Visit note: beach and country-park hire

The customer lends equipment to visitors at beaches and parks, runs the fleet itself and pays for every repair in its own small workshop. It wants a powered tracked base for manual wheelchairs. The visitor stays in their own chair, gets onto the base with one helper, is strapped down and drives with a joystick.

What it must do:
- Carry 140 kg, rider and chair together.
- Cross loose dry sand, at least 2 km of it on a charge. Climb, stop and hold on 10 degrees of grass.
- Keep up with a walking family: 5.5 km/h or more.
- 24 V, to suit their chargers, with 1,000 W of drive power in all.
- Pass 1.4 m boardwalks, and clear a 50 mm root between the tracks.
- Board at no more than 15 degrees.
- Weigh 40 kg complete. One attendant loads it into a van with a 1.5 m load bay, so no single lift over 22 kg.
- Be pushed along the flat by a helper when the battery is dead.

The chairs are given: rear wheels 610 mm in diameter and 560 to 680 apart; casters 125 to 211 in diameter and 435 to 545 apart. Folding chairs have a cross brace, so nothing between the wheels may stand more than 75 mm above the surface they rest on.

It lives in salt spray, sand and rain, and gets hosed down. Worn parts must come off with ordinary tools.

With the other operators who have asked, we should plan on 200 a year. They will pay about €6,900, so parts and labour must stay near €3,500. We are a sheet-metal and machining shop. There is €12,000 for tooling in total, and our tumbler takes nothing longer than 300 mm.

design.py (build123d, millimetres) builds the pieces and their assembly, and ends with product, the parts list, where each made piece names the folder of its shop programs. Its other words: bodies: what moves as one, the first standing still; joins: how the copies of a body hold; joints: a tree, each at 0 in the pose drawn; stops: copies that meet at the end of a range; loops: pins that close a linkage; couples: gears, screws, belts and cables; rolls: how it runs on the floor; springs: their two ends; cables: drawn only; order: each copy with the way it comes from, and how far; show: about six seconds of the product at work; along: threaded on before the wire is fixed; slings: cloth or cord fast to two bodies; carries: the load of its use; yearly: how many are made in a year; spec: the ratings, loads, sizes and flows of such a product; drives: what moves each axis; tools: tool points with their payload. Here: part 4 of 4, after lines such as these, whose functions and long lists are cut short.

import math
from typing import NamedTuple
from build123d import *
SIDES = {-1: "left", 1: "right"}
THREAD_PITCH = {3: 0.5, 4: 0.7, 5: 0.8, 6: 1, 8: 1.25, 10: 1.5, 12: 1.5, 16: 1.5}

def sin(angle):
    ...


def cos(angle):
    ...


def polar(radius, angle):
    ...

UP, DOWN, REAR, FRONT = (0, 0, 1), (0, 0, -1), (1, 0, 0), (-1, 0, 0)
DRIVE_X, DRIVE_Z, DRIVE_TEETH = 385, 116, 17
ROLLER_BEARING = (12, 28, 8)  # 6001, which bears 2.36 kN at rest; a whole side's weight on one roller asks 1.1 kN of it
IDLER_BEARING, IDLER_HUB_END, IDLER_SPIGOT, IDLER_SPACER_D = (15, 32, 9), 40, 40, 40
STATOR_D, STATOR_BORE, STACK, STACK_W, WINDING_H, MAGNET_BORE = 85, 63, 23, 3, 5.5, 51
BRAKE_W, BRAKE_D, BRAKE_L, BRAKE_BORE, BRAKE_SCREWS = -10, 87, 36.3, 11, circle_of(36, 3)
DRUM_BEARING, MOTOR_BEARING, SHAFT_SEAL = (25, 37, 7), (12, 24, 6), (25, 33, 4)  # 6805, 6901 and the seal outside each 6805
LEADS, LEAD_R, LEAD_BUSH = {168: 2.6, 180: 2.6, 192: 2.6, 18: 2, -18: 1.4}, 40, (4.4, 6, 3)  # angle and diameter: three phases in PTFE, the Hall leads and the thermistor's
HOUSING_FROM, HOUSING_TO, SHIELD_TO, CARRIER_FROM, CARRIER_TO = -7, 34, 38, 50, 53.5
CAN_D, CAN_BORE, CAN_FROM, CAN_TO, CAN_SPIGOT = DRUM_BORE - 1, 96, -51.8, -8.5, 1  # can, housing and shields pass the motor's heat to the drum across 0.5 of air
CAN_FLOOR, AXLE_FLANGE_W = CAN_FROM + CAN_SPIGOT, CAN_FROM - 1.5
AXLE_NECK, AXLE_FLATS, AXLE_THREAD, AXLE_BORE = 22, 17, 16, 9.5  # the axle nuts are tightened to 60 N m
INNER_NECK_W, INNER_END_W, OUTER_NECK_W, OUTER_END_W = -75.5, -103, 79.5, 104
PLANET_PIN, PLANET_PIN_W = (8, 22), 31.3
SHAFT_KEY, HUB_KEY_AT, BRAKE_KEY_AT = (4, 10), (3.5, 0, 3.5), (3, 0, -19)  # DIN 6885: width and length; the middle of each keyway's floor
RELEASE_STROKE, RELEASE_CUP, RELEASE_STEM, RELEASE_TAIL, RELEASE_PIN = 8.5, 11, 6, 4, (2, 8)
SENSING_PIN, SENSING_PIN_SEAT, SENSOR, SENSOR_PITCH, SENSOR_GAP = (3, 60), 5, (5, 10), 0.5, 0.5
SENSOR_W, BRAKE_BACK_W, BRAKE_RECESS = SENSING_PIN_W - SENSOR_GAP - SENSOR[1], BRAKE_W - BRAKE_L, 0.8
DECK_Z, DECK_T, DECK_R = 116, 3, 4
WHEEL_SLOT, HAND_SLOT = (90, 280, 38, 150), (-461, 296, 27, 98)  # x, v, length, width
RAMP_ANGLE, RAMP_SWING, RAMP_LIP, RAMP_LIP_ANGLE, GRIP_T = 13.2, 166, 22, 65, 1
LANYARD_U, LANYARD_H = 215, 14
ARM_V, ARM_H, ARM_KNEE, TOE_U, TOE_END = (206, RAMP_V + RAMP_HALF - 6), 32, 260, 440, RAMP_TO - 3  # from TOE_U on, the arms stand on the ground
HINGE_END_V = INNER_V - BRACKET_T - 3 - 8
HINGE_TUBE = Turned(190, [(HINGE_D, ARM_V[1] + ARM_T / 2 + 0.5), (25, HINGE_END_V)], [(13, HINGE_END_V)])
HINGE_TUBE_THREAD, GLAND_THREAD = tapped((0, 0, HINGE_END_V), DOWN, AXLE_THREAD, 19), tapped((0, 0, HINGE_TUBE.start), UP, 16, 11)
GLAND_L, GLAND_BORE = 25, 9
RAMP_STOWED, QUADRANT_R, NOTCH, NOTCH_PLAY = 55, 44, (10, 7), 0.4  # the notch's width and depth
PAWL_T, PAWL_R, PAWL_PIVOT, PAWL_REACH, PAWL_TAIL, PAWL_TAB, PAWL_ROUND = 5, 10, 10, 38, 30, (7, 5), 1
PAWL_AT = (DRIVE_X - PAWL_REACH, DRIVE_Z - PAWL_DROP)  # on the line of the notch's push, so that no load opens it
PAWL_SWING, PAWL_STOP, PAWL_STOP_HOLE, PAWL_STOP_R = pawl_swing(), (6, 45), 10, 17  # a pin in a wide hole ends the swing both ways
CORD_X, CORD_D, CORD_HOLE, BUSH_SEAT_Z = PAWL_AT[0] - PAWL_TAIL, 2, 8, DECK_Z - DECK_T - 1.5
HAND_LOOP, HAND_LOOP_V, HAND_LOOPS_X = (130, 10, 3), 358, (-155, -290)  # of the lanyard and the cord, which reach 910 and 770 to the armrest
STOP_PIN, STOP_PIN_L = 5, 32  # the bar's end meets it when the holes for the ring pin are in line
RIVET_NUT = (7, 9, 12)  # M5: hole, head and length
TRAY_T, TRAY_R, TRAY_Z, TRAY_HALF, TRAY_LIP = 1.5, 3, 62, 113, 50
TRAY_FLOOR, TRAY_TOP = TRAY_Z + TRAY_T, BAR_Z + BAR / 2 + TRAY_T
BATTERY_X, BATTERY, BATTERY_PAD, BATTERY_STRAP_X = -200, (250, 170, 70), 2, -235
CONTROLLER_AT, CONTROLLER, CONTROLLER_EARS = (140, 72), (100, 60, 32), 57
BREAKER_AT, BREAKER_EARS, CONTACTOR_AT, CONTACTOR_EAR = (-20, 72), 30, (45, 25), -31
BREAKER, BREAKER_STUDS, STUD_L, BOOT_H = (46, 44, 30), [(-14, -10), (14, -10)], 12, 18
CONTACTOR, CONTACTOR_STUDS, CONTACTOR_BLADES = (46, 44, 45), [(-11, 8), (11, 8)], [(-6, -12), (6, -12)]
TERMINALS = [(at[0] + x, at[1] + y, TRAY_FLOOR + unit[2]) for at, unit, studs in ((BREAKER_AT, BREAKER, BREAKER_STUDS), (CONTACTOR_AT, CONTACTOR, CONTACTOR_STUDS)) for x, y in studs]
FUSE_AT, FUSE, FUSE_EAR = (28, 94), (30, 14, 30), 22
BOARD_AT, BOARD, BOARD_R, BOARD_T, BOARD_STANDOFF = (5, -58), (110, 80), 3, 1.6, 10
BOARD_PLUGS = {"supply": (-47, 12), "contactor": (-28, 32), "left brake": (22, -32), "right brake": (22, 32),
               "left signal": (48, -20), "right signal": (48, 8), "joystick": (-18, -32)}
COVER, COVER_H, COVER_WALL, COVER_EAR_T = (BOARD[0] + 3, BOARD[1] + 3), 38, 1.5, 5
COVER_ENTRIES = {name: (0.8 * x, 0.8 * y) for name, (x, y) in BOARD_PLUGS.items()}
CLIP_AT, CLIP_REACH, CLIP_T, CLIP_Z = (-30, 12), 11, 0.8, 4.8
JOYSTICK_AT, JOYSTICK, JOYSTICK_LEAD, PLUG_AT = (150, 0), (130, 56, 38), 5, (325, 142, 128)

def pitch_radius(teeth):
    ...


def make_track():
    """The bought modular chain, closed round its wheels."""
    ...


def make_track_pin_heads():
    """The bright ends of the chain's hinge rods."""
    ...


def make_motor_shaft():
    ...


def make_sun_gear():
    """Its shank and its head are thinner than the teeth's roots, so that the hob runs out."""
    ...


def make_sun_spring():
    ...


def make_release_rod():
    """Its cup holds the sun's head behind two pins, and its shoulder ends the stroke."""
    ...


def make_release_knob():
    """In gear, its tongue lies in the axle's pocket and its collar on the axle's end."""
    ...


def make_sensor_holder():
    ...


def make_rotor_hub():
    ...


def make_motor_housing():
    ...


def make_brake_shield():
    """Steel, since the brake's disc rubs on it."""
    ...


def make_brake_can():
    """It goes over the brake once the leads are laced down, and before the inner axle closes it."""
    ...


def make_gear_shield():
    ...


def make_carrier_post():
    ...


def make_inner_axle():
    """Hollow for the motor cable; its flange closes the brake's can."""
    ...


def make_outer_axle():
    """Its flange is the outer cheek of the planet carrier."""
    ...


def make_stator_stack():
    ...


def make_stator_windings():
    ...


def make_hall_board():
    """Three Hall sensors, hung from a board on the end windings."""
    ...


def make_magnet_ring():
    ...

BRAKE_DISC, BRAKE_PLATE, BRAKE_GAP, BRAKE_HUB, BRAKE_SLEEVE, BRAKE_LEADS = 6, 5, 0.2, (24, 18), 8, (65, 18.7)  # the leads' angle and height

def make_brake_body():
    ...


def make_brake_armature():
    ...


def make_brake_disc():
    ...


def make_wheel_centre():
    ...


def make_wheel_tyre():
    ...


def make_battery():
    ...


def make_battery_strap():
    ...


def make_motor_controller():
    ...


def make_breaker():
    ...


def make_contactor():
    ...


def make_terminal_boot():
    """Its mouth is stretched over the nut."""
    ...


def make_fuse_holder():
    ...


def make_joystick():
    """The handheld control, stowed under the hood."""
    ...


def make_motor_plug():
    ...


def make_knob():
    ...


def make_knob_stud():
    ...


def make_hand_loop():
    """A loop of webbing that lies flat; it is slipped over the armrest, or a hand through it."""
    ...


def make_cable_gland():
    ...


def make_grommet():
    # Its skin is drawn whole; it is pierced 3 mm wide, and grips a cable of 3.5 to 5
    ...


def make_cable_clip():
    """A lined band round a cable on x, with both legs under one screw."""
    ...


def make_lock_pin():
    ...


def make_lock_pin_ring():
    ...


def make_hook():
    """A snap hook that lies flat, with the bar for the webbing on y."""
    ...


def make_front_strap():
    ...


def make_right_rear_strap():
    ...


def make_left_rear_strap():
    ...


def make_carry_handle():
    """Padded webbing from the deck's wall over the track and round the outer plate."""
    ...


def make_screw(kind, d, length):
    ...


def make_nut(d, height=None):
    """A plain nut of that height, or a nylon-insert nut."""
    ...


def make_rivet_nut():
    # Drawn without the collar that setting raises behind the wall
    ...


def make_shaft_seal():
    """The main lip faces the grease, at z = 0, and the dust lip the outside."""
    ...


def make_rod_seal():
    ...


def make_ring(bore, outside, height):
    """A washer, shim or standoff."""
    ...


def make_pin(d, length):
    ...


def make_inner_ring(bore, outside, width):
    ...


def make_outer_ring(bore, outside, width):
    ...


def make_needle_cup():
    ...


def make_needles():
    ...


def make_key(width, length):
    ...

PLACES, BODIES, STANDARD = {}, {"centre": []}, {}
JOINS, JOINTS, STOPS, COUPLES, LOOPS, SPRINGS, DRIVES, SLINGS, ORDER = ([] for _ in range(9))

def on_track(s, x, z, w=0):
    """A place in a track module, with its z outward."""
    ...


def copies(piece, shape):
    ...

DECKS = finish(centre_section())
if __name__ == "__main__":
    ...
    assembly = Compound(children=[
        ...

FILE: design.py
        *copies("Sun gear", make_sun_gear()),  # Sun gear
        *copies("Sun spring", make_sun_spring()),  # Sun spring
        *copies("Release rod", make_release_rod()),  # Release rod
        *copies("Release knob", make_release_knob()),  # Release knob
        *copies("Sensor holder", make_sensor_holder()),  # Sensor holder
        *copies("Motor shaft", make_motor_shaft()),  # Motor shaft
        *copies("Rotor hub", make_rotor_hub()),  # Rotor hub
        *copies("Motor housing", make_motor_housing()),  # Motor housing
        *copies("Brake shield", make_brake_shield()),  # Brake shield
        *copies("Brake can", make_brake_can()),  # Brake can
        *copies("Gear shield", make_gear_shield()),  # Gear shield
        *copies("Carrier post", make_carrier_post()),  # Carrier post
        *copies("Inner axle", make_inner_axle()),  # Inner axle
        *copies("Outer axle", make_outer_axle()),  # Outer axle
        *copies("Stator stack", make_stator_stack()),  # Stator stack
        *copies("Stator windings", make_stator_windings()),  # Stator windings
        *copies("Hall board", make_hall_board()),  # Hall board
        *copies("Magnet ring", make_magnet_ring()),  # Magnet ring
        *copies("Brake body", make_brake_body()),  # Brake body
        *copies("Brake armature", make_brake_armature()),  # Brake armature
        *copies("Brake disc", make_brake_disc()),  # Brake disc
        *copies("Track", make_track()),  # Track
        *copies("Track pin heads", make_track_pin_heads()),  # Track pin heads
        *copies("Wheel centre", make_wheel_centre()),  # Wheel centre
        *copies("Wheel tyre", make_wheel_tyre()),  # Wheel tyre
        *copies("Battery", make_battery()),  # Battery
        *copies("Battery strap", make_battery_strap()),  # Battery strap
        *copies("Motor controller", make_motor_controller()),  # Motor controller
        *copies("Breaker", make_breaker()),  # Breaker
        *copies("Contactor", make_contactor()),  # Contactor
        *copies("Terminal boot", make_terminal_boot()),  # Terminal boot
        *copies("Fuse holder", make_fuse_holder()),  # Fuse holder
        *copies("Joystick", make_joystick()),  # Joystick
        *copies("Motor plug", make_motor_plug()),  # Motor plug
        *copies("Knob", make_knob()),  # Knob
        *copies("Knob stud", make_knob_stud()),  # Knob stud
        *copies("Hand loop", make_hand_loop()),  # Hand loop
        *copies("Cable gland", make_cable_gland()),  # Cable gland
        *copies("Grommet", make_grommet()),  # Grommet
        *copies("Cable clip", make_cable_clip()),  # Cable clip
        *copies("Lock pin", make_lock_pin()),  # Lock pin
        *copies("Lock pin ring", make_lock_pin_ring()),  # Lock pin ring

        *copies("Front strap", make_front_strap()),  # Front strap
        *copies("Strap hook", make_hook()),  # Strap hook
        *copies("Left rear strap", make_left_rear_strap()),  # Left rear strap
        *copies("Right rear strap", make_right_rear_strap()),  # Right rear strap
        *copies("Carry handle", make_carry_handle()),  # Carry handle
        *copies("Bearing 6805 inner", make_inner_ring(*DRUM_BEARING)),  # Bearing 6805 inner
        *copies("Bearing 6805 outer", make_outer_ring(*DRUM_BEARING)),  # Bearing 6805 outer
        *copies("Bearing 6901 inner", make_inner_ring(*MOTOR_BEARING)),  # Bearing 6901 inner
        *copies("Bearing 6901 outer", make_outer_ring(*MOTOR_BEARING)),  # Bearing 6901 outer
        *copies("Bearing 6002 inner", make_inner_ring(*IDLER_BEARING)),  # Bearing 6002 inner
        *copies("Bearing 6002 outer", make_outer_ring(*IDLER_BEARING)),  # Bearing 6002 outer
        *copies("Bearing 6001 inner", make_inner_ring(*ROLLER_BEARING)),  # Bearing 6001 inner
        *copies("Bearing 6001 outer", make_outer_ring(*ROLLER_BEARING)),  # Bearing 6001 outer
        *copies("Shaft seal", make_shaft_seal()),  # Shaft seal
        *copies("Needle bearing cup", make_needle_cup()),  # Needle bearing cup
        *copies("Needle bearing needles", make_needles()),  # Needle bearing needles
        *copies("Planet pin", make_pin(*PLANET_PIN)),  # Planet pin
        *copies("Planet shim", make_ring(8.05, 14, 1)),  # Planet shim
        *copies("Shaft key", make_key(*SHAFT_KEY)),  # Shaft key
        *copies("Release pin", make_pin(*RELEASE_PIN)),  # Release pin
        *copies("Sensing pin", make_pin(*SENSING_PIN)),  # Sensing pin
        *copies("Gear sensor", make_pin(*SENSOR)),  # Gear sensor
        *copies("Rod seal", make_rod_seal()),  # Rod seal
        *copies("Pawl stop", make_pin(*PAWL_STOP)),  # Pawl stop
        *copies("Guide pin", make_pin(8, 30)),  # Guide pin
        *copies("Stop pin", make_pin(STOP_PIN, STOP_PIN_L)),  # Stop pin
        *copies("Rivet nut", make_rivet_nut()),  # Rivet nut
        *copies("Lead bush", make_ring(*LEAD_BUSH)),  # Lead bush
        *copies("Standoff", make_ring(3, 4.2, BOARD_STANDOFF)),  # Standoff
        *copies("Idler washer", make_ring(10.5, 30, 2.5)),  # Idler washer
        *copies("Axle washer", make_ring(17, 30, 3)),  # Axle washer
        *copies("Washer M8", make_ring(8.4, 16, 1.6)),  # Washer M8
        *copies("Axle nut", make_nut(AXLE_THREAD)),  # Axle nut
        *copies("Thin axle nut", make_nut(AXLE_THREAD, 8)),  # Thin axle nut
        *copies("Bolt M6x110", make_screw("ISO4017", 6, 110)),  # Bolt M6x110
        *copies("Bolt M8x70", make_screw("ISO4017", 8, 70)),  # Bolt M8x70
        *copies("Bolt M10x25", make_screw("ISO4017", 10, 25)),  # Bolt M10x25
        *copies("Button screw M3x6", make_screw("ISO7380", 3, 6)),  # Button screw M3x6
        *copies("Button screw M4x10", make_screw("ISO7380", 4, 10)),  # Button screw M4x10
        *copies("Button screw M4x12", make_screw("ISO7380", 4, 12)),  # Button screw M4x12
        *copies("Button screw M4x14", make_screw("ISO7380", 4, 14)),  # Button screw M4x14
        *copies("Button screw M4x25", make_screw("ISO7380", 4, 25)),  # Button screw M4x25
        *copies("Button screw M5x6", make_screw("ISO7380", 5, 6)),  # Button screw M5x6
        *copies("Button screw M5x12", make_screw("ISO7380", 5, 12)),  # Button screw M5x12
        *copies("Button screw M5x14", make_screw("ISO7380", 5, 14)),  # Button screw M5x14
        *copies("Button screw M5x25", make_screw("ISO7380", 5, 25)),  # Button screw M5x25
        *copies("Button screw M6x10", make_screw("ISO7380", 6, 10)),  # Button screw M6x10
        *copies("Button screw M6x12", make_screw("ISO7380", 6, 12)),  # Button screw M6x12
        *copies("Button screw M6x14", make_screw("ISO7380", 6, 14)),  # Button screw M6x14
        *copies("Button screw M6x16", make_screw("ISO7380", 6, 16)),  # Button screw M6x16
        *copies("Button screw M6x20", make_screw("ISO7380", 6, 20)),  # Button screw M6x20
        *copies("Button screw M8x65", make_screw("ISO7380", 8, 65)),  # Button screw M8x65
        *copies("Cap screw M3x55", make_screw("ISO4762", 3, 55)),  # Cap screw M3x55
        *copies("Cap screw M4x40", make_screw("ISO4762", 4, 40)),  # Cap screw M4x40
        *copies("Cap screw M5x10", make_screw("ISO4762", 5, 10)),  # Cap screw M5x10
        *copies("Cap screw M5x12", make_screw("ISO4762", 5, 12)),  # Cap screw M5x12
        *copies("Cap screw M10x25", make_screw("ISO4762", 10, 25)),  # Cap screw M10x25
        *copies("Countersunk screw M3x10", make_screw("ISO10642", 3, 10)),  # Countersunk screw M3x10
        *copies("Countersunk screw M4x22", make_screw("ISO10642", 4, 22)),  # Countersunk screw M4x22
        *copies("Countersunk screw M6x20", make_screw("ISO10642", 6, 20)),  # Countersunk screw M6x20
        *copies("Flange bolt M6x12", make_screw("flanged", 6, 12)),  # Flange bolt M6x12
        *copies("Lock nut M4", make_nut(4)),  # Lock nut M4
        *copies("Lock nut M5", make_nut(5)),  # Lock nut M5
        *copies("Lock nut M6", make_nut(6)),  # Lock nut M6
        *copies("Lock nut M8", make_nut(8)),  # Lock nut M8
    ])

ALLOY, SHEET_ALLOY, BLUE = "aluminium 6061-T6", "aluminium 5052-H32", "#1238c8 paint"
MADE = {
    (SHEET_ALLOY, BLUE): ["Hood", "Tray", "Ramp", "Ramp arm", "Ramp rib", "Bridge plate", "Deck rib"]
                         + [f"{hand} {name}" for hand in ("Left", "Right") for name in ("deck", "front bracket", "inner bracket", "outer bracket", "pad")],
    (ALLOY, BLUE): ["Left inner plate", "Right inner plate", "Outer plate", "Socket", "Hood rib"],
    (ALLOY, "black paint"): ["Spine rail", "Spine riser", "Spine post", "Cross member", "Bearing sleeve"],
    (ALLOY, "aluminium"): ["Cross tube", "Width bar", "Hood post", "Tie bar", "Hinge tube", "Inner stud", "Outer stud", "Rotor hub", "Motor housing", "Gear shield", "Carrier post", "Wheel sleeve",
                           "Hinge block", "Idler hub", "Idler spacer", "Drum", "Inner cap", "Outer cap", "Brake can", "Roller spacer", "Clamp sleeve", "Sensor holder", "Pawl post", "Cord bush"],
    ("aluminium 7075-T6", "aluminium"): ["Roller axle"],
    ("case-hardening steel 16MnCr5", "steel"): ["Sun gear", "Planet"],
    ("alloy steel 42CrMo4", "zinc steel"): ["Ring gear"],
    ("alloy steel 42CrMo4", "nickel"): ["Inner axle", "Outer axle"],
    ("alloy steel 42CrMo4", "steel"): ["Motor shaft"],
    ("stainless steel 304", "stainless steel"): ["Pawl", "Pawl spring"],
    ("stainless steel 303", "stainless steel"): ["Release knob"],
    ("spring steel", "steel"): ["Sun spring"],
    ("brass C360", "brass"): ["Release rod"],
    ("steel C45", "zinc steel"): ["Idler axle"],
    ("steel C45", "steel"): ["Brake shield"],
    ("acetal (POM)", "black plastic"): ["Drive sprocket", "Idler sprocket"],
    ("PA6-GF30", "black plastic"): ["Roller"],
    ("rubber EPDM", "#3a3c42 rubber"): ["Mat", "Grip strip", "Battery pad"],
    ("PA12", "black plastic"): ["Board cover"],
    ("foam", "black rubber"): ["Board seal"],  # closed-cell EPDM, self-adhesive
    ("FR4", "black plastic"): ["Control board"],
}


def bought(name, **parts):
    """The parts of one bought unit, each with its material, finish, grams and further words."""
    return {part.replace("_", " "): {"bought": name, "material": row[0], "finish": row[1], "grams": row[2], **(row[3] if len(row) > 3 else {})} for part, row in parts.items()}


def thread(male, d, start, end, pitch=None):
    return {"male": male, "d": d, "pitch": pitch or THREAD_PITCH[d], "from": [0, 0, start], "to": [0, 0, end]}


WEBBING, BEARING_STEEL = ("fabric", "#26272a fabric"), ("bearing steel 100Cr6", "steel")
PIECES = {name: {"folder": name.lower().replace(" ", "_"), "material": material, "finish": look} for (material, look), names in MADE.items() for name in names} | STANDARD
PIECES["Inner axle"]["threads"] = [thread(True, AXLE_THREAD, INNER_END_W, INNER_NECK_W - 3)]
PIECES["Hinge tube"]["threads"] = [thread(False, AXLE_THREAD, HINGE_END_V, HINGE_END_V - HINGE_TUBE_THREAD.tap_depth),
                                   thread(False, GLAND_THREAD.tap, HINGE_TUBE.start, HINGE_TUBE.start + GLAND_THREAD.tap_depth)]
PIECES |= {name: {"bought": size} for name, size in (("Guide pin", "ISO2338 8x30"), ("Stop pin", "ISO2338 5x32"), ("Release pin", "ISO2338 2x8"), ("Sensing pin", "ISO2338 3x60"), ("Pawl stop", "ISO2338 6x45"), ("Rod seal", "ORING 4x1"),
                                                     ("Standoff", "STANDOFF M3x10"), ("Axle washer", "ISO7089 M16"), ("Washer M8", "ISO7089 M8"),
                                                     ("Axle nut", "ISO10511 M16x1.5"), ("Thin axle nut", "ISO4035 M16x1.5"), ("Cable gland", "GLAND M16"))}
for unit in (
    bought("modular plastic track chain, 35 pitch, 114 wide, 63 links with guide horns", Track=("acetal", "#393a3e plastic", 2380), Track_pin_heads=("stainless steel 304", "stainless steel", 90)),
    bought("frameless brushless motor 85 x 23, bore 51, 24 V 500 W, 2.4 N m at 2000 rpm, Hall sensors and thermistor", Stator_stack=("electrical steel", "steel", 290), Stator_windings=("copper", "copper", 170),
           Hall_board=("FR4", "green plastic", 3.5), Magnet_ring=("NdFeB magnets on steel", "nickel", 191)),
    # The controllers slow the base down; the brakes park it, with 1.4 N m each on 10 degrees, and make emergency stops.
    bought("spring-applied brake 4 N m, 24 V, bore 11, 87 x 36.3", Brake_body=("mild steel S235", "zinc steel", 613), Brake_armature=("mild steel S235", "steel", 207),
           Brake_disc=("steel hub, aluminium disc with linings", "dark grey plastic", 80)),
    bought("sealed ball bearing 6805-2RS C3, 25 x 37 x 7", Bearing_6805_inner=(*BEARING_STEEL, 8), Bearing_6805_outer=(*BEARING_STEEL, 14)),
    bought("sealed ball bearing 6901-2RS, 12 x 24 x 6", Bearing_6901_inner=(*BEARING_STEEL, 4), Bearing_6901_outer=(*BEARING_STEEL, 7)),
    bought("sealed ball bearing 6002-2RS, 15 x 32 x 9", Bearing_6002_inner=(*BEARING_STEEL, 10), Bearing_6002_outer=(*BEARING_STEEL, 20)),
    bought("rotary shaft seal 25 x 33 x 4, with dust lip, nbr", Shaft_seal=("rubber NBR", "black rubber", 2.5)),
    bought("sealed stainless ball bearing 6001-2RS, 12 x 28 x 8", Bearing_6001_inner=("stainless steel 420", "steel", 7), Bearing_6001_outer=("stainless steel 420", "steel", 14)),
    bought("drawn cup needle roller bearing 8 x 12 x 8", Needle_bearing_cup=("case-hardened sheet steel", "bright steel", 1.5), Needle_bearing_needles=("bearing steel 100Cr6", "bright steel", 1.2)),
    bought("hardened dowel pin 8 m6 x 22, steel, ISO 8734", Planet_pin=("hardened steel", "bright steel", 8.6)),
    bought("silicone rubber grommet sleeve 4.4 x 6 x 3", Lead_bush=("silicone", "black rubber", 0.06)),
    bought("shim ring 8 x 14 x 1, steel, DIN 988", Planet_shim=("steel strip, cold rolled", "steel", 0.8)),
    bought("parallel key DIN6885 A 4 x 4 x 10, steel C45", Shaft_key=("steel C45", "steel", 1.1)),
    bought("blind rivet nut M5, countersunk head, sheet 1.5-4, steel", Rivet_nut=("zinc steel", "zinc steel", 1.7, {"threads": [thread(False, 5, -RIVET_NUT[2] / 2, -RIVET_NUT[2])]})),
    bought("large or penny washer ISO7093 M10, 30 x 2.5, zinc steel", Idler_washer=("mild steel", "zinc steel", 12)),
    bought("hex bolt M6 x 12 with captive washer 18, class 8.8, zinc plated, DIN 6900", Flange_bolt_M6x12=("steel, class 8.8", "zinc steel", 8.3, {"threads": [thread(True, 6, 0, -12)]})),
    bought("inductive proximity sensor M5 x 0.5 x 10, range 1.5, 10 to 30 V, NPN open collector, high-temperature type for -25 to 120 C, with PTFE lead", Gear_sensor=("stainless steel 303", "stainless steel", 1.2, {"threads": [thread(True, SENSOR[0], 0, SENSOR[1], SENSOR_PITCH)]})),
    bought("solid wheel 125 x 32, bore 12, plain bearing, rubber, 90 kg", Wheel_centre=("PP", "black plastic", 80), Wheel_tyre=("rubber", "black rubber", 160)),
    bought("detent pin 8 x 35 with ring, stainless, 30 kN double shear", Lock_pin=("stainless steel 304", "stainless steel", 22), Lock_pin_ring=("stainless steel 304", "stainless steel", 2)),
    bought("sewn webbing hand loop 10 x 130", Hand_loop=(*WEBBING, 3)),
    bought("rubber grommet, blind, for an 8 mm hole, 8 x 5, 1.5 mm panel", Grommet=("rubber", "black rubber", 0.52, {"flexible": True})),
    bought("cushioned steel loop clamp for a 5 mm cable, 12 wide, M5", Cable_clip=("zinc steel", "zinc steel", 4.4)),
    bought("knurled knob 30 with stud M6 x 12", Knob=("PA6", "black plastic", 7), Knob_stud=("steel", "zinc steel", 7, {"threads": [thread(True, 6, 0, -12)]})),
    # The hood is open at its sides, so that every electric unit under it is sealed by itself.
    bought("sealed lithium-ion battery pack 7S 24 V 20 Ah, 120 A peak, IP67, with protection board and thermistor", Battery=("lithium-ion cells in an ABS case", "black plastic", 3000)),
    bought("brushless motor controller 24 V, 40 A, 60 A peak, with motor thermistor input and ready and tacho outputs, potted and sealed, IP67", Motor_controller=("aluminium", "black anodised aluminium", 280)),
    bought("sealed circuit breaker and main switch 60 A, 48 V DC, IP67", Breaker=("phenolic", "black plastic", 110)),
    bought("contactor relay 24 V coil, 120 A, sealed, IP67", Contactor=("PBT", "black plastic", 100)),
    bought("sealed blade fuse holder with cap, mounting tab and 3 A fuse, 32 V, IP67", Fuse_holder=("PA6", "black plastic", 18)),
    bought("rubber insulating boot for an M6 stud terminal", Terminal_boot=("rubber EPDM", "red rubber", 1.2)),
    bought("handheld Hall joystick 5 V with power switch, speed and stop buttons, charge gauge, fault lamp and sounder, IP65, 2 m lead of 10 cores", Joystick=("ABS", "black plastic", 220)),
    bought("sealed keyed motor plug and socket, 3 x 60 A and 10 signal pins, with crimp contacts that a small screwdriver frees", Motor_plug=("PA6", "black plastic", 35)),
    bought("webbing strap 25 mm with cam buckle, for the battery", Battery_strap=(*WEBBING, 35)),
    bought("webbing tie-down strap 25 mm with cam buckle and snap hook, long", Front_strap=(*WEBBING, 100)),
    bought("webbing tie-down strap 25 x 430 with cam buckle", Left_rear_strap=(*WEBBING, 55)),
    bought("flat snap hook for 25 mm webbing", Strap_hook=("steel", "blackened steel", 28)),
    bought("webbing tie-down strap 25 x 430 with cam buckle and snap hook", Right_rear_strap=(*WEBBING, 83)),
    bought("padded webbing carry strap 38 mm", Carry_handle=(*WEBBING, 90)),
):
    PIECES |= unit

PAYLOAD_KG, DRIVE_RADIUS = 140, pitch_radius(DRIVE_TEETH)


def cable(d, finish, *stretches):
    """Each stretch is a body and its (point, direction) pairs."""
    return {"d": d, "finish": finish, "through": [[body, list(at), list(way)] for body, *points in stretches for at, way in points]}


def from_board(name):
    """A lead's way from its plug on the board up through its grommet in the cover."""
    (x, y), (u, v), top = BOARD_PLUGS[name], COVER_ENTRIES[name], TRAY_FLOOR + COVER_H
    return [((BOARD_AT[0] + dx, BOARD_AT[1] + dy, z), UP) for dx, dy, z in ((x, y, TRAY_Z + BOARD_STANDOFF + BOARD_T), (u, v, top - 4), (u, v, top + 5))]


def joystick_lead():
    """Through its clip, then coiled round the stowed joystick; it reaches the rider's lap."""
    clip = [((CLIP_AT[0] + dx, CLIP_AT[1], TRAY_FLOOR + CLIP_Z), REAR) for dx in (-8, 8)]
    coil = [((JOYSTICK_AT[0] + 2 + 52 * sin(90 * k), -38 * cos(90 * k), 108 + 1.05 * k), (cos(90 * k), sin(90 * k), 0)) for k in range(20)]
    return [*from_board("joystick"), ((-28, -66, 124), (-1, 1, 0)), ((-56, -14, 116), (-0.2, 1, -0.7)), ((-58, 8, 88), (0, 0.3, -1)), *clip, ((4, 2, 96), (0.6, -0.2, 1)), ((50, -6, 112), REAR), *coil,
            ((88, -22, 126), (-1, -0.3, -0.4)), ((70, -6, 100), (0, 0.4, -1)), ((JOYSTICK_AT[0] - JOYSTICK[0] / 2, 0, TRAY_FLOOR + 18), REAR)]


def tray_wiring():
    red, black, floor = "red rubber", "black rubber", TRAY_FLOOR
    plus, minus = ((BATTERY_X + BATTERY[0] / 2 + 12, y, floor + BATTERY_PAD + 50) for y in (44, 26))
    blades = [(CONTACTOR_AT[0] + x, CONTACTOR_AT[1] + y, floor + CONTACTOR[2] + 9) for x, y in CONTACTOR_BLADES]
    fuse = [(FUSE_AT[0] + x, FUSE_AT[1], floor + FUSE[2]) for x in (-8, 8)]

    def stud(k, way):
        """Through a boot, up from its stud or down to it."""
        x, y, z = TERMINALS[k]
        return [((x, y, z + h), way) for h in (STUD_L, BOOT_H + 1)[::way[2]]]

    def into(s, v, z):
        """Down in front of a controller, and into its face."""
        x, y = CONTROLLER_AT[0] - CONTROLLER[0] / 2, s * (CONTROLLER_AT[1] + v)
        return [((x - 16, y, floor + z + 18), DOWN), ((x, y, floor + z), REAR)]

    supply, coil = from_board("supply"), from_board("contactor")  # sheathed pairs, which part above the cover
    runs = [(5, red, (plus, REAR), ((-48, 38, 130), (0.1, -0.2, 1)), ((-42, 48, 144), (0.5, 1, 0)), *stud(0, DOWN)), (5, red, *stud(1, UP), ((16, 46, 148), (3, -2, 0.3)), *stud(2, DOWN)),
            (5, red, *stud(3, UP), ((65, 46, 143), (2, 3, 0)), *into(1, -12, 20)), (5, red, *stud(3, UP), ((63, 19, 143), (0.5, -1, 0)), ((70, 3, 128), (0.2, -0.5, -1)), ((72, -30, 117), (0, -1, 0.1)), *into(-1, 12, 20)),
            (5, black, (minus, REAR), ((0, 24, 154), REAR), ((56, 64, 141), (0.7, 1, -0.7)), *into(1, 12, 20)), (5, black, (minus, REAR), ((0, 5, 132), (1, -0.6, 0)), ((56, -52, 128), (1, -1.3, -0.3)), *into(-1, -12, 20)),
            (5, red, *stud(1, UP), ((7, 78, 130), (1, 1.2, 0)), (fuse[0], DOWN)), (2, red, supply[-1], ((-26, -20, 128), (0.4, 1, 0)), ((8, 38, 122), (0.5, 1, 0)), ((32, 80, 116), (0.3, 1, -0.4)), (fuse[1], DOWN)),
            (4, black, *supply), (4, black, *coil), (2, black, supply[-1], ((-38, -20, 122), (0, 1, 0)), ((-46, 16, 118), (-0.5, 1, 0)), (minus, FRONT)), (JOYSTICK_LEAD, black, *joystick_lead())]
    runs += [(2, colour, coil[-1], ((12 + 4 * i, -10, 125 + 2 * i), (1, 0.7, 0.2)), (blade, DOWN)) for i, colour, blade in zip(SIDES, (red, black), blades)]
    runs += [(3.5, "grey rubber", *from_board("left signal"), ((58, -82, 122), (1, -0.8, 0)), *into(-1, 22, 26)),
             (3.5, "grey rubber", *from_board("right signal"), ((60, -26, 124), (0.6, 1, 0)), ((77, 28, 124), (0, 1, 0)), *into(1, -23, 26)),
             (3.5, black, *from_board("left brake"), ((50, -80, 130), (1, 0.2, 0)), *into(-1, 0, 26)),
             (3.5, black, *from_board("right brake"), ((58, -14, 132), (1, 1, 0)), ((81, 44, 131), (0, 1, -0.1)), *into(1, 0, 26))]
    return [cable(d, finish, ("centre", *points)) for d, finish, *points in runs]


def drive_wiring(s, side):
    """A bight under the hood gives slack for the widest setting. Then through the plug, the gland, the hinge tube and the hollow axle; the single leads pass round the brake.

    The cores pack into 6.4 inside a sheath of 1. The plug's contacts are pushed in last, and are drawn out again to change a drive.
    """
    module, out, black = f"{side} module", (0, s, 0), "black rubber"
    plug = lambda dx: ((PLUG_AT[0] + dx, s * PLUG_AT[1], PLUG_AT[2]), REAR)
    axis = on_track(s, DRIVE_X, DRIVE_Z)
    inside = lambda r, angle, w: tuple((axis * Pos(*polar(r, angle), w)).position)
    radial = lambda angle: tuple(Vector(inside(1, angle, 0)) - axis.position)
    start = (CONTROLLER_AT[0] + CONTROLLER[0] / 2, s * (CONTROLLER_AT[1] - 16), TRAY_FLOOR + 20)
    bight = [((217, start[1], 110), UP), ((190, start[1], 136), FRONT), ((163, s * 82, 135), out), ((190, s * 108, 135), REAR), ((250, s * 114, 134), (1, s * 0.4, 0))]
    bend, floor, rim = 3 * max(LEADS.values()), CAN_FLOOR + 1.6, (CAN_BORE + BRAKE_D) / 4 + 0.4
    cables = [cable(8.5, black, ("centre", (start, REAR), *bight), (module, plug(-27))),
              cable(8.5, black, (module, plug(27), ((DRIVE_X, s * (HINGE_TUBE.start - GLAND_L), DRIVE_Z), out), (inside(0, 0, floor - bend), out)))]

    def lead(d, finish, angle, *rest):
        fan = [(2, floor - bend, out), (2 + bend, floor, radial(angle)), (rim - bend, floor, radial(angle)), (rim, floor + bend, out)]
        return cable(d, finish, (module, *[(inside(r, angle, w), heading) for r, w, heading in fan + list(rest)]))

    for angle, d in LEADS.items():
        finish, end = ("red plastic", STACK_W - WINDING_H + 1) if abs(angle) > 90 else ("grey plastic", STACK_W - WINDING_H - 1.2)
        cables.append(lead(d, finish, angle, (rim, HOUSING_FROM - 12.5, out), (LEAD_R, HOUSING_FROM, out), (LEAD_R, end, out)))
    coil = BRAKE_W - BRAKE_LEADS[1]
    cables.append(cable(2, black, (module, (inside(0, 0, floor - bend), out), (inside(0, 0, SENSOR_W), out))))
    return cables + [lead(1.6, black, k * 1.2 - BRAKE_LEADS[0], (rim, coil - 5, out), (BRAKE_D / 2 - 2, coil, radial(180 - BRAKE_LEADS[0]))) for k in (-1, 1)]


def lanyards(s, side):
    """A coated wire on the ramp's outer lip lifts it, and a cord on the pawl frees it. The rider hangs their loops on the armrest; off duty they lie along the deck's wall."""
    frame, module = Pos(DRIVE_X, 0, DRIVE_Z) * Rot(0, RAMP_ANGLE, 0), f"{side} module"
    on_ramp = lambda u, v, h, way: (tuple((frame * Pos(u, s * v, h)).position), tuple(Vector(way[0], s * way[1], way[2]).rotate(Axis.Y, RAMP_ANGLE)))
    on_deck = lambda x, v, h, way=FRONT: ((x, s * v, DECK_Z + h), (way[0], s * way[1], way[2]))
    arch = [on_ramp(LANYARD_U, 348, 21.8, (0, 2, -1)), on_ramp(LANYARD_U - 3, 356, 26, (-0.6, 0, 1)), on_ramp(LANYARD_U - 48, 356, 43, FRONT), on_ramp(LANYARD_U - 88, 356, 24, (-0.6, -0.1, -1)),
            on_ramp(LANYARD_U - 125, 351, 6, FRONT)]
    (lift_x, free_x), sewn = HAND_LOOPS_X, HAND_LOOP[2] / 2
    wire = [on_deck(DRIVE_X, 351, 14), on_deck(320, 360, 1.3), on_deck(-20, 362, 1.3), on_deck(lift_x, HAND_LOOP_V + 2, sewn)]
    tail = [((CORD_X, s * ARM_V[1], PAWL_AT[1] + z), UP) for z in (0, PAWL_R + PAWL_TAB[1])]
    cord = [on_deck(CORD_X, ARM_V[1], -9, UP), on_deck(CORD_X, ARM_V[1], 0, UP), on_deck(CORD_X - 6, ARM_V[1] + 6, 7, (-1, 1, 0)), on_deck(280, 356, 1.1), on_deck(lift_x + 40, 356, 1.1),
            on_deck(lift_x, 356, 4.1), on_deck(free_x + 8, 356, 4.1), on_deck(free_x - 5, 356, 3)]
    return [cable(2.5, "stainless steel", (f"{side} ramp", *arch), (module, *wire)), cable(CORD_D, "black plastic", (f"{side} latch", *tail), (module, *cord))]


def cables():
    return tray_wiring() + [run for s, side in SIDES.items() for run in drive_wiring(s, side) + lanyards(s, side)]


def both(name, value):
    return {f"{side} {name}": value for side in SIDES.values()}


def drive_on(distance, turn=0):
    """Both tracks for a distance ahead, and against each other by a further length."""
    return {"roll": distance, **{f"{side} track": round(math.degrees((distance + s * turn) / DRIVE_RADIUS)) for s, side in SIDES.items()}}


product = {
    "name": "Tracked wheelchair base",
    "yearly": 200,
    "pieces": PIECES,
    "bodies": BODIES,
    "joins": JOINS,
    "joints": sorted(JOINTS, key=lambda row: (row["on"] != "centre", "tensioner" in row["on"])),
    "stops": STOPS,
    "couples": COUPLES,
    "loops": LOOPS,
    "springs": SPRINGS,
    "drives": DRIVES,
    "slings": SLINGS,
    "rolls": {"along": list(FRONT), "wheels": []},
    "tools": [{"on": deck, "at": [WHEEL_SLOT[0], s * WHEEL_SLOT[1], DECK_Z], "payload_kg": PAYLOAD_KG / 2} for s, deck in zip(SIDES, DECKS)],
    "carries": [{"on": DECKS, "newtons": round(9.81 * PAYLOAD_KG)}],
    # 24 V power: battery (120 A peak) - breaker (60 A) - contactor (120 A) - both controllers (25 A at the motors' rating, 40 A, 60 A peak), and back to the battery, in 6 mm2 silicone wire.
    # 24 V control: breaker - 3 A fuse beside its stud - control board. It feeds the two gear sensors (10 mA each) and the joystick's gauge, lamp and sounder (30 mA),
    # and switches the contactor's coil (0.2 A) and the two brakes, which open on 0.83 A each and are then held on half of that, 5 W.
    # 5 V, 35 mA: regulator on the control board - its processor and the joystick's stick and speed button.
    # Each motor cable: three phases from the controller, five Hall leads and the thermistor's pair back to it, and the brake's pair and the gear sensor's signal, which loop through it from the board.
    # The gear sensor takes its supply from the brake's plus and the Hall leads' ground.
    # Each controller cuts its current back as the winding passes 120 C. By a signal cable it takes speed, direction and enable from the board, and returns ready and tacho.
    # While either sun is out of its seat, or a sensor's lead is open, a transistor holds both enables low; the brakes stay closed, and the joystick's lamp and sounder warn.
    # The brakes close at standstill, and at once if a controller is not ready, a track outruns its command, the pack cannot take the braking current or a stick signal leaves its band.
    # The joystick's lead carries two axes, the power switch, the speed button (2, 4 or 6.5 km/h), the gauge, the alarm and the stop button, which opens the feed of contactor and brakes.
    # With 25% of the charge left the alarm warns, and with 10% the speed is held to 2 km/h, so that the rider gets home before the pack cuts out.
    "cables": cables(),
    "order": ORDER,
    "show": [{"move": both("width", 40), "seconds": 0.8},
             {"move": both("ramp", RAMP_STOWED), "seconds": 1},
             {"move": both("latch", round(PAWL_SWING, 1)), "seconds": 0.2},
             {"move": drive_on(600), "seconds": 2},
             {"move": drive_on(600, 300), "seconds": 1},
             {"move": drive_on(0), "seconds": 1.2},
             {"move": both("freewheel.slide", RELEASE_STROKE), "seconds": 0.3},
             {"move": both("freewheel.turn", 90), "seconds": 0.2}],
    "spec": {"grams": 40000, "volts": 24, "watts": 1000,
             "loads": [{"on": DECKS[1], "newtons": round(9.81 * PAYLOAD_KG / 2), "way": list(DOWN), "at": [WHEEL_SLOT[0] - WHEEL_SLOT[2] / 2, WHEEL_SLOT[1], DECK_Z]}]},
}
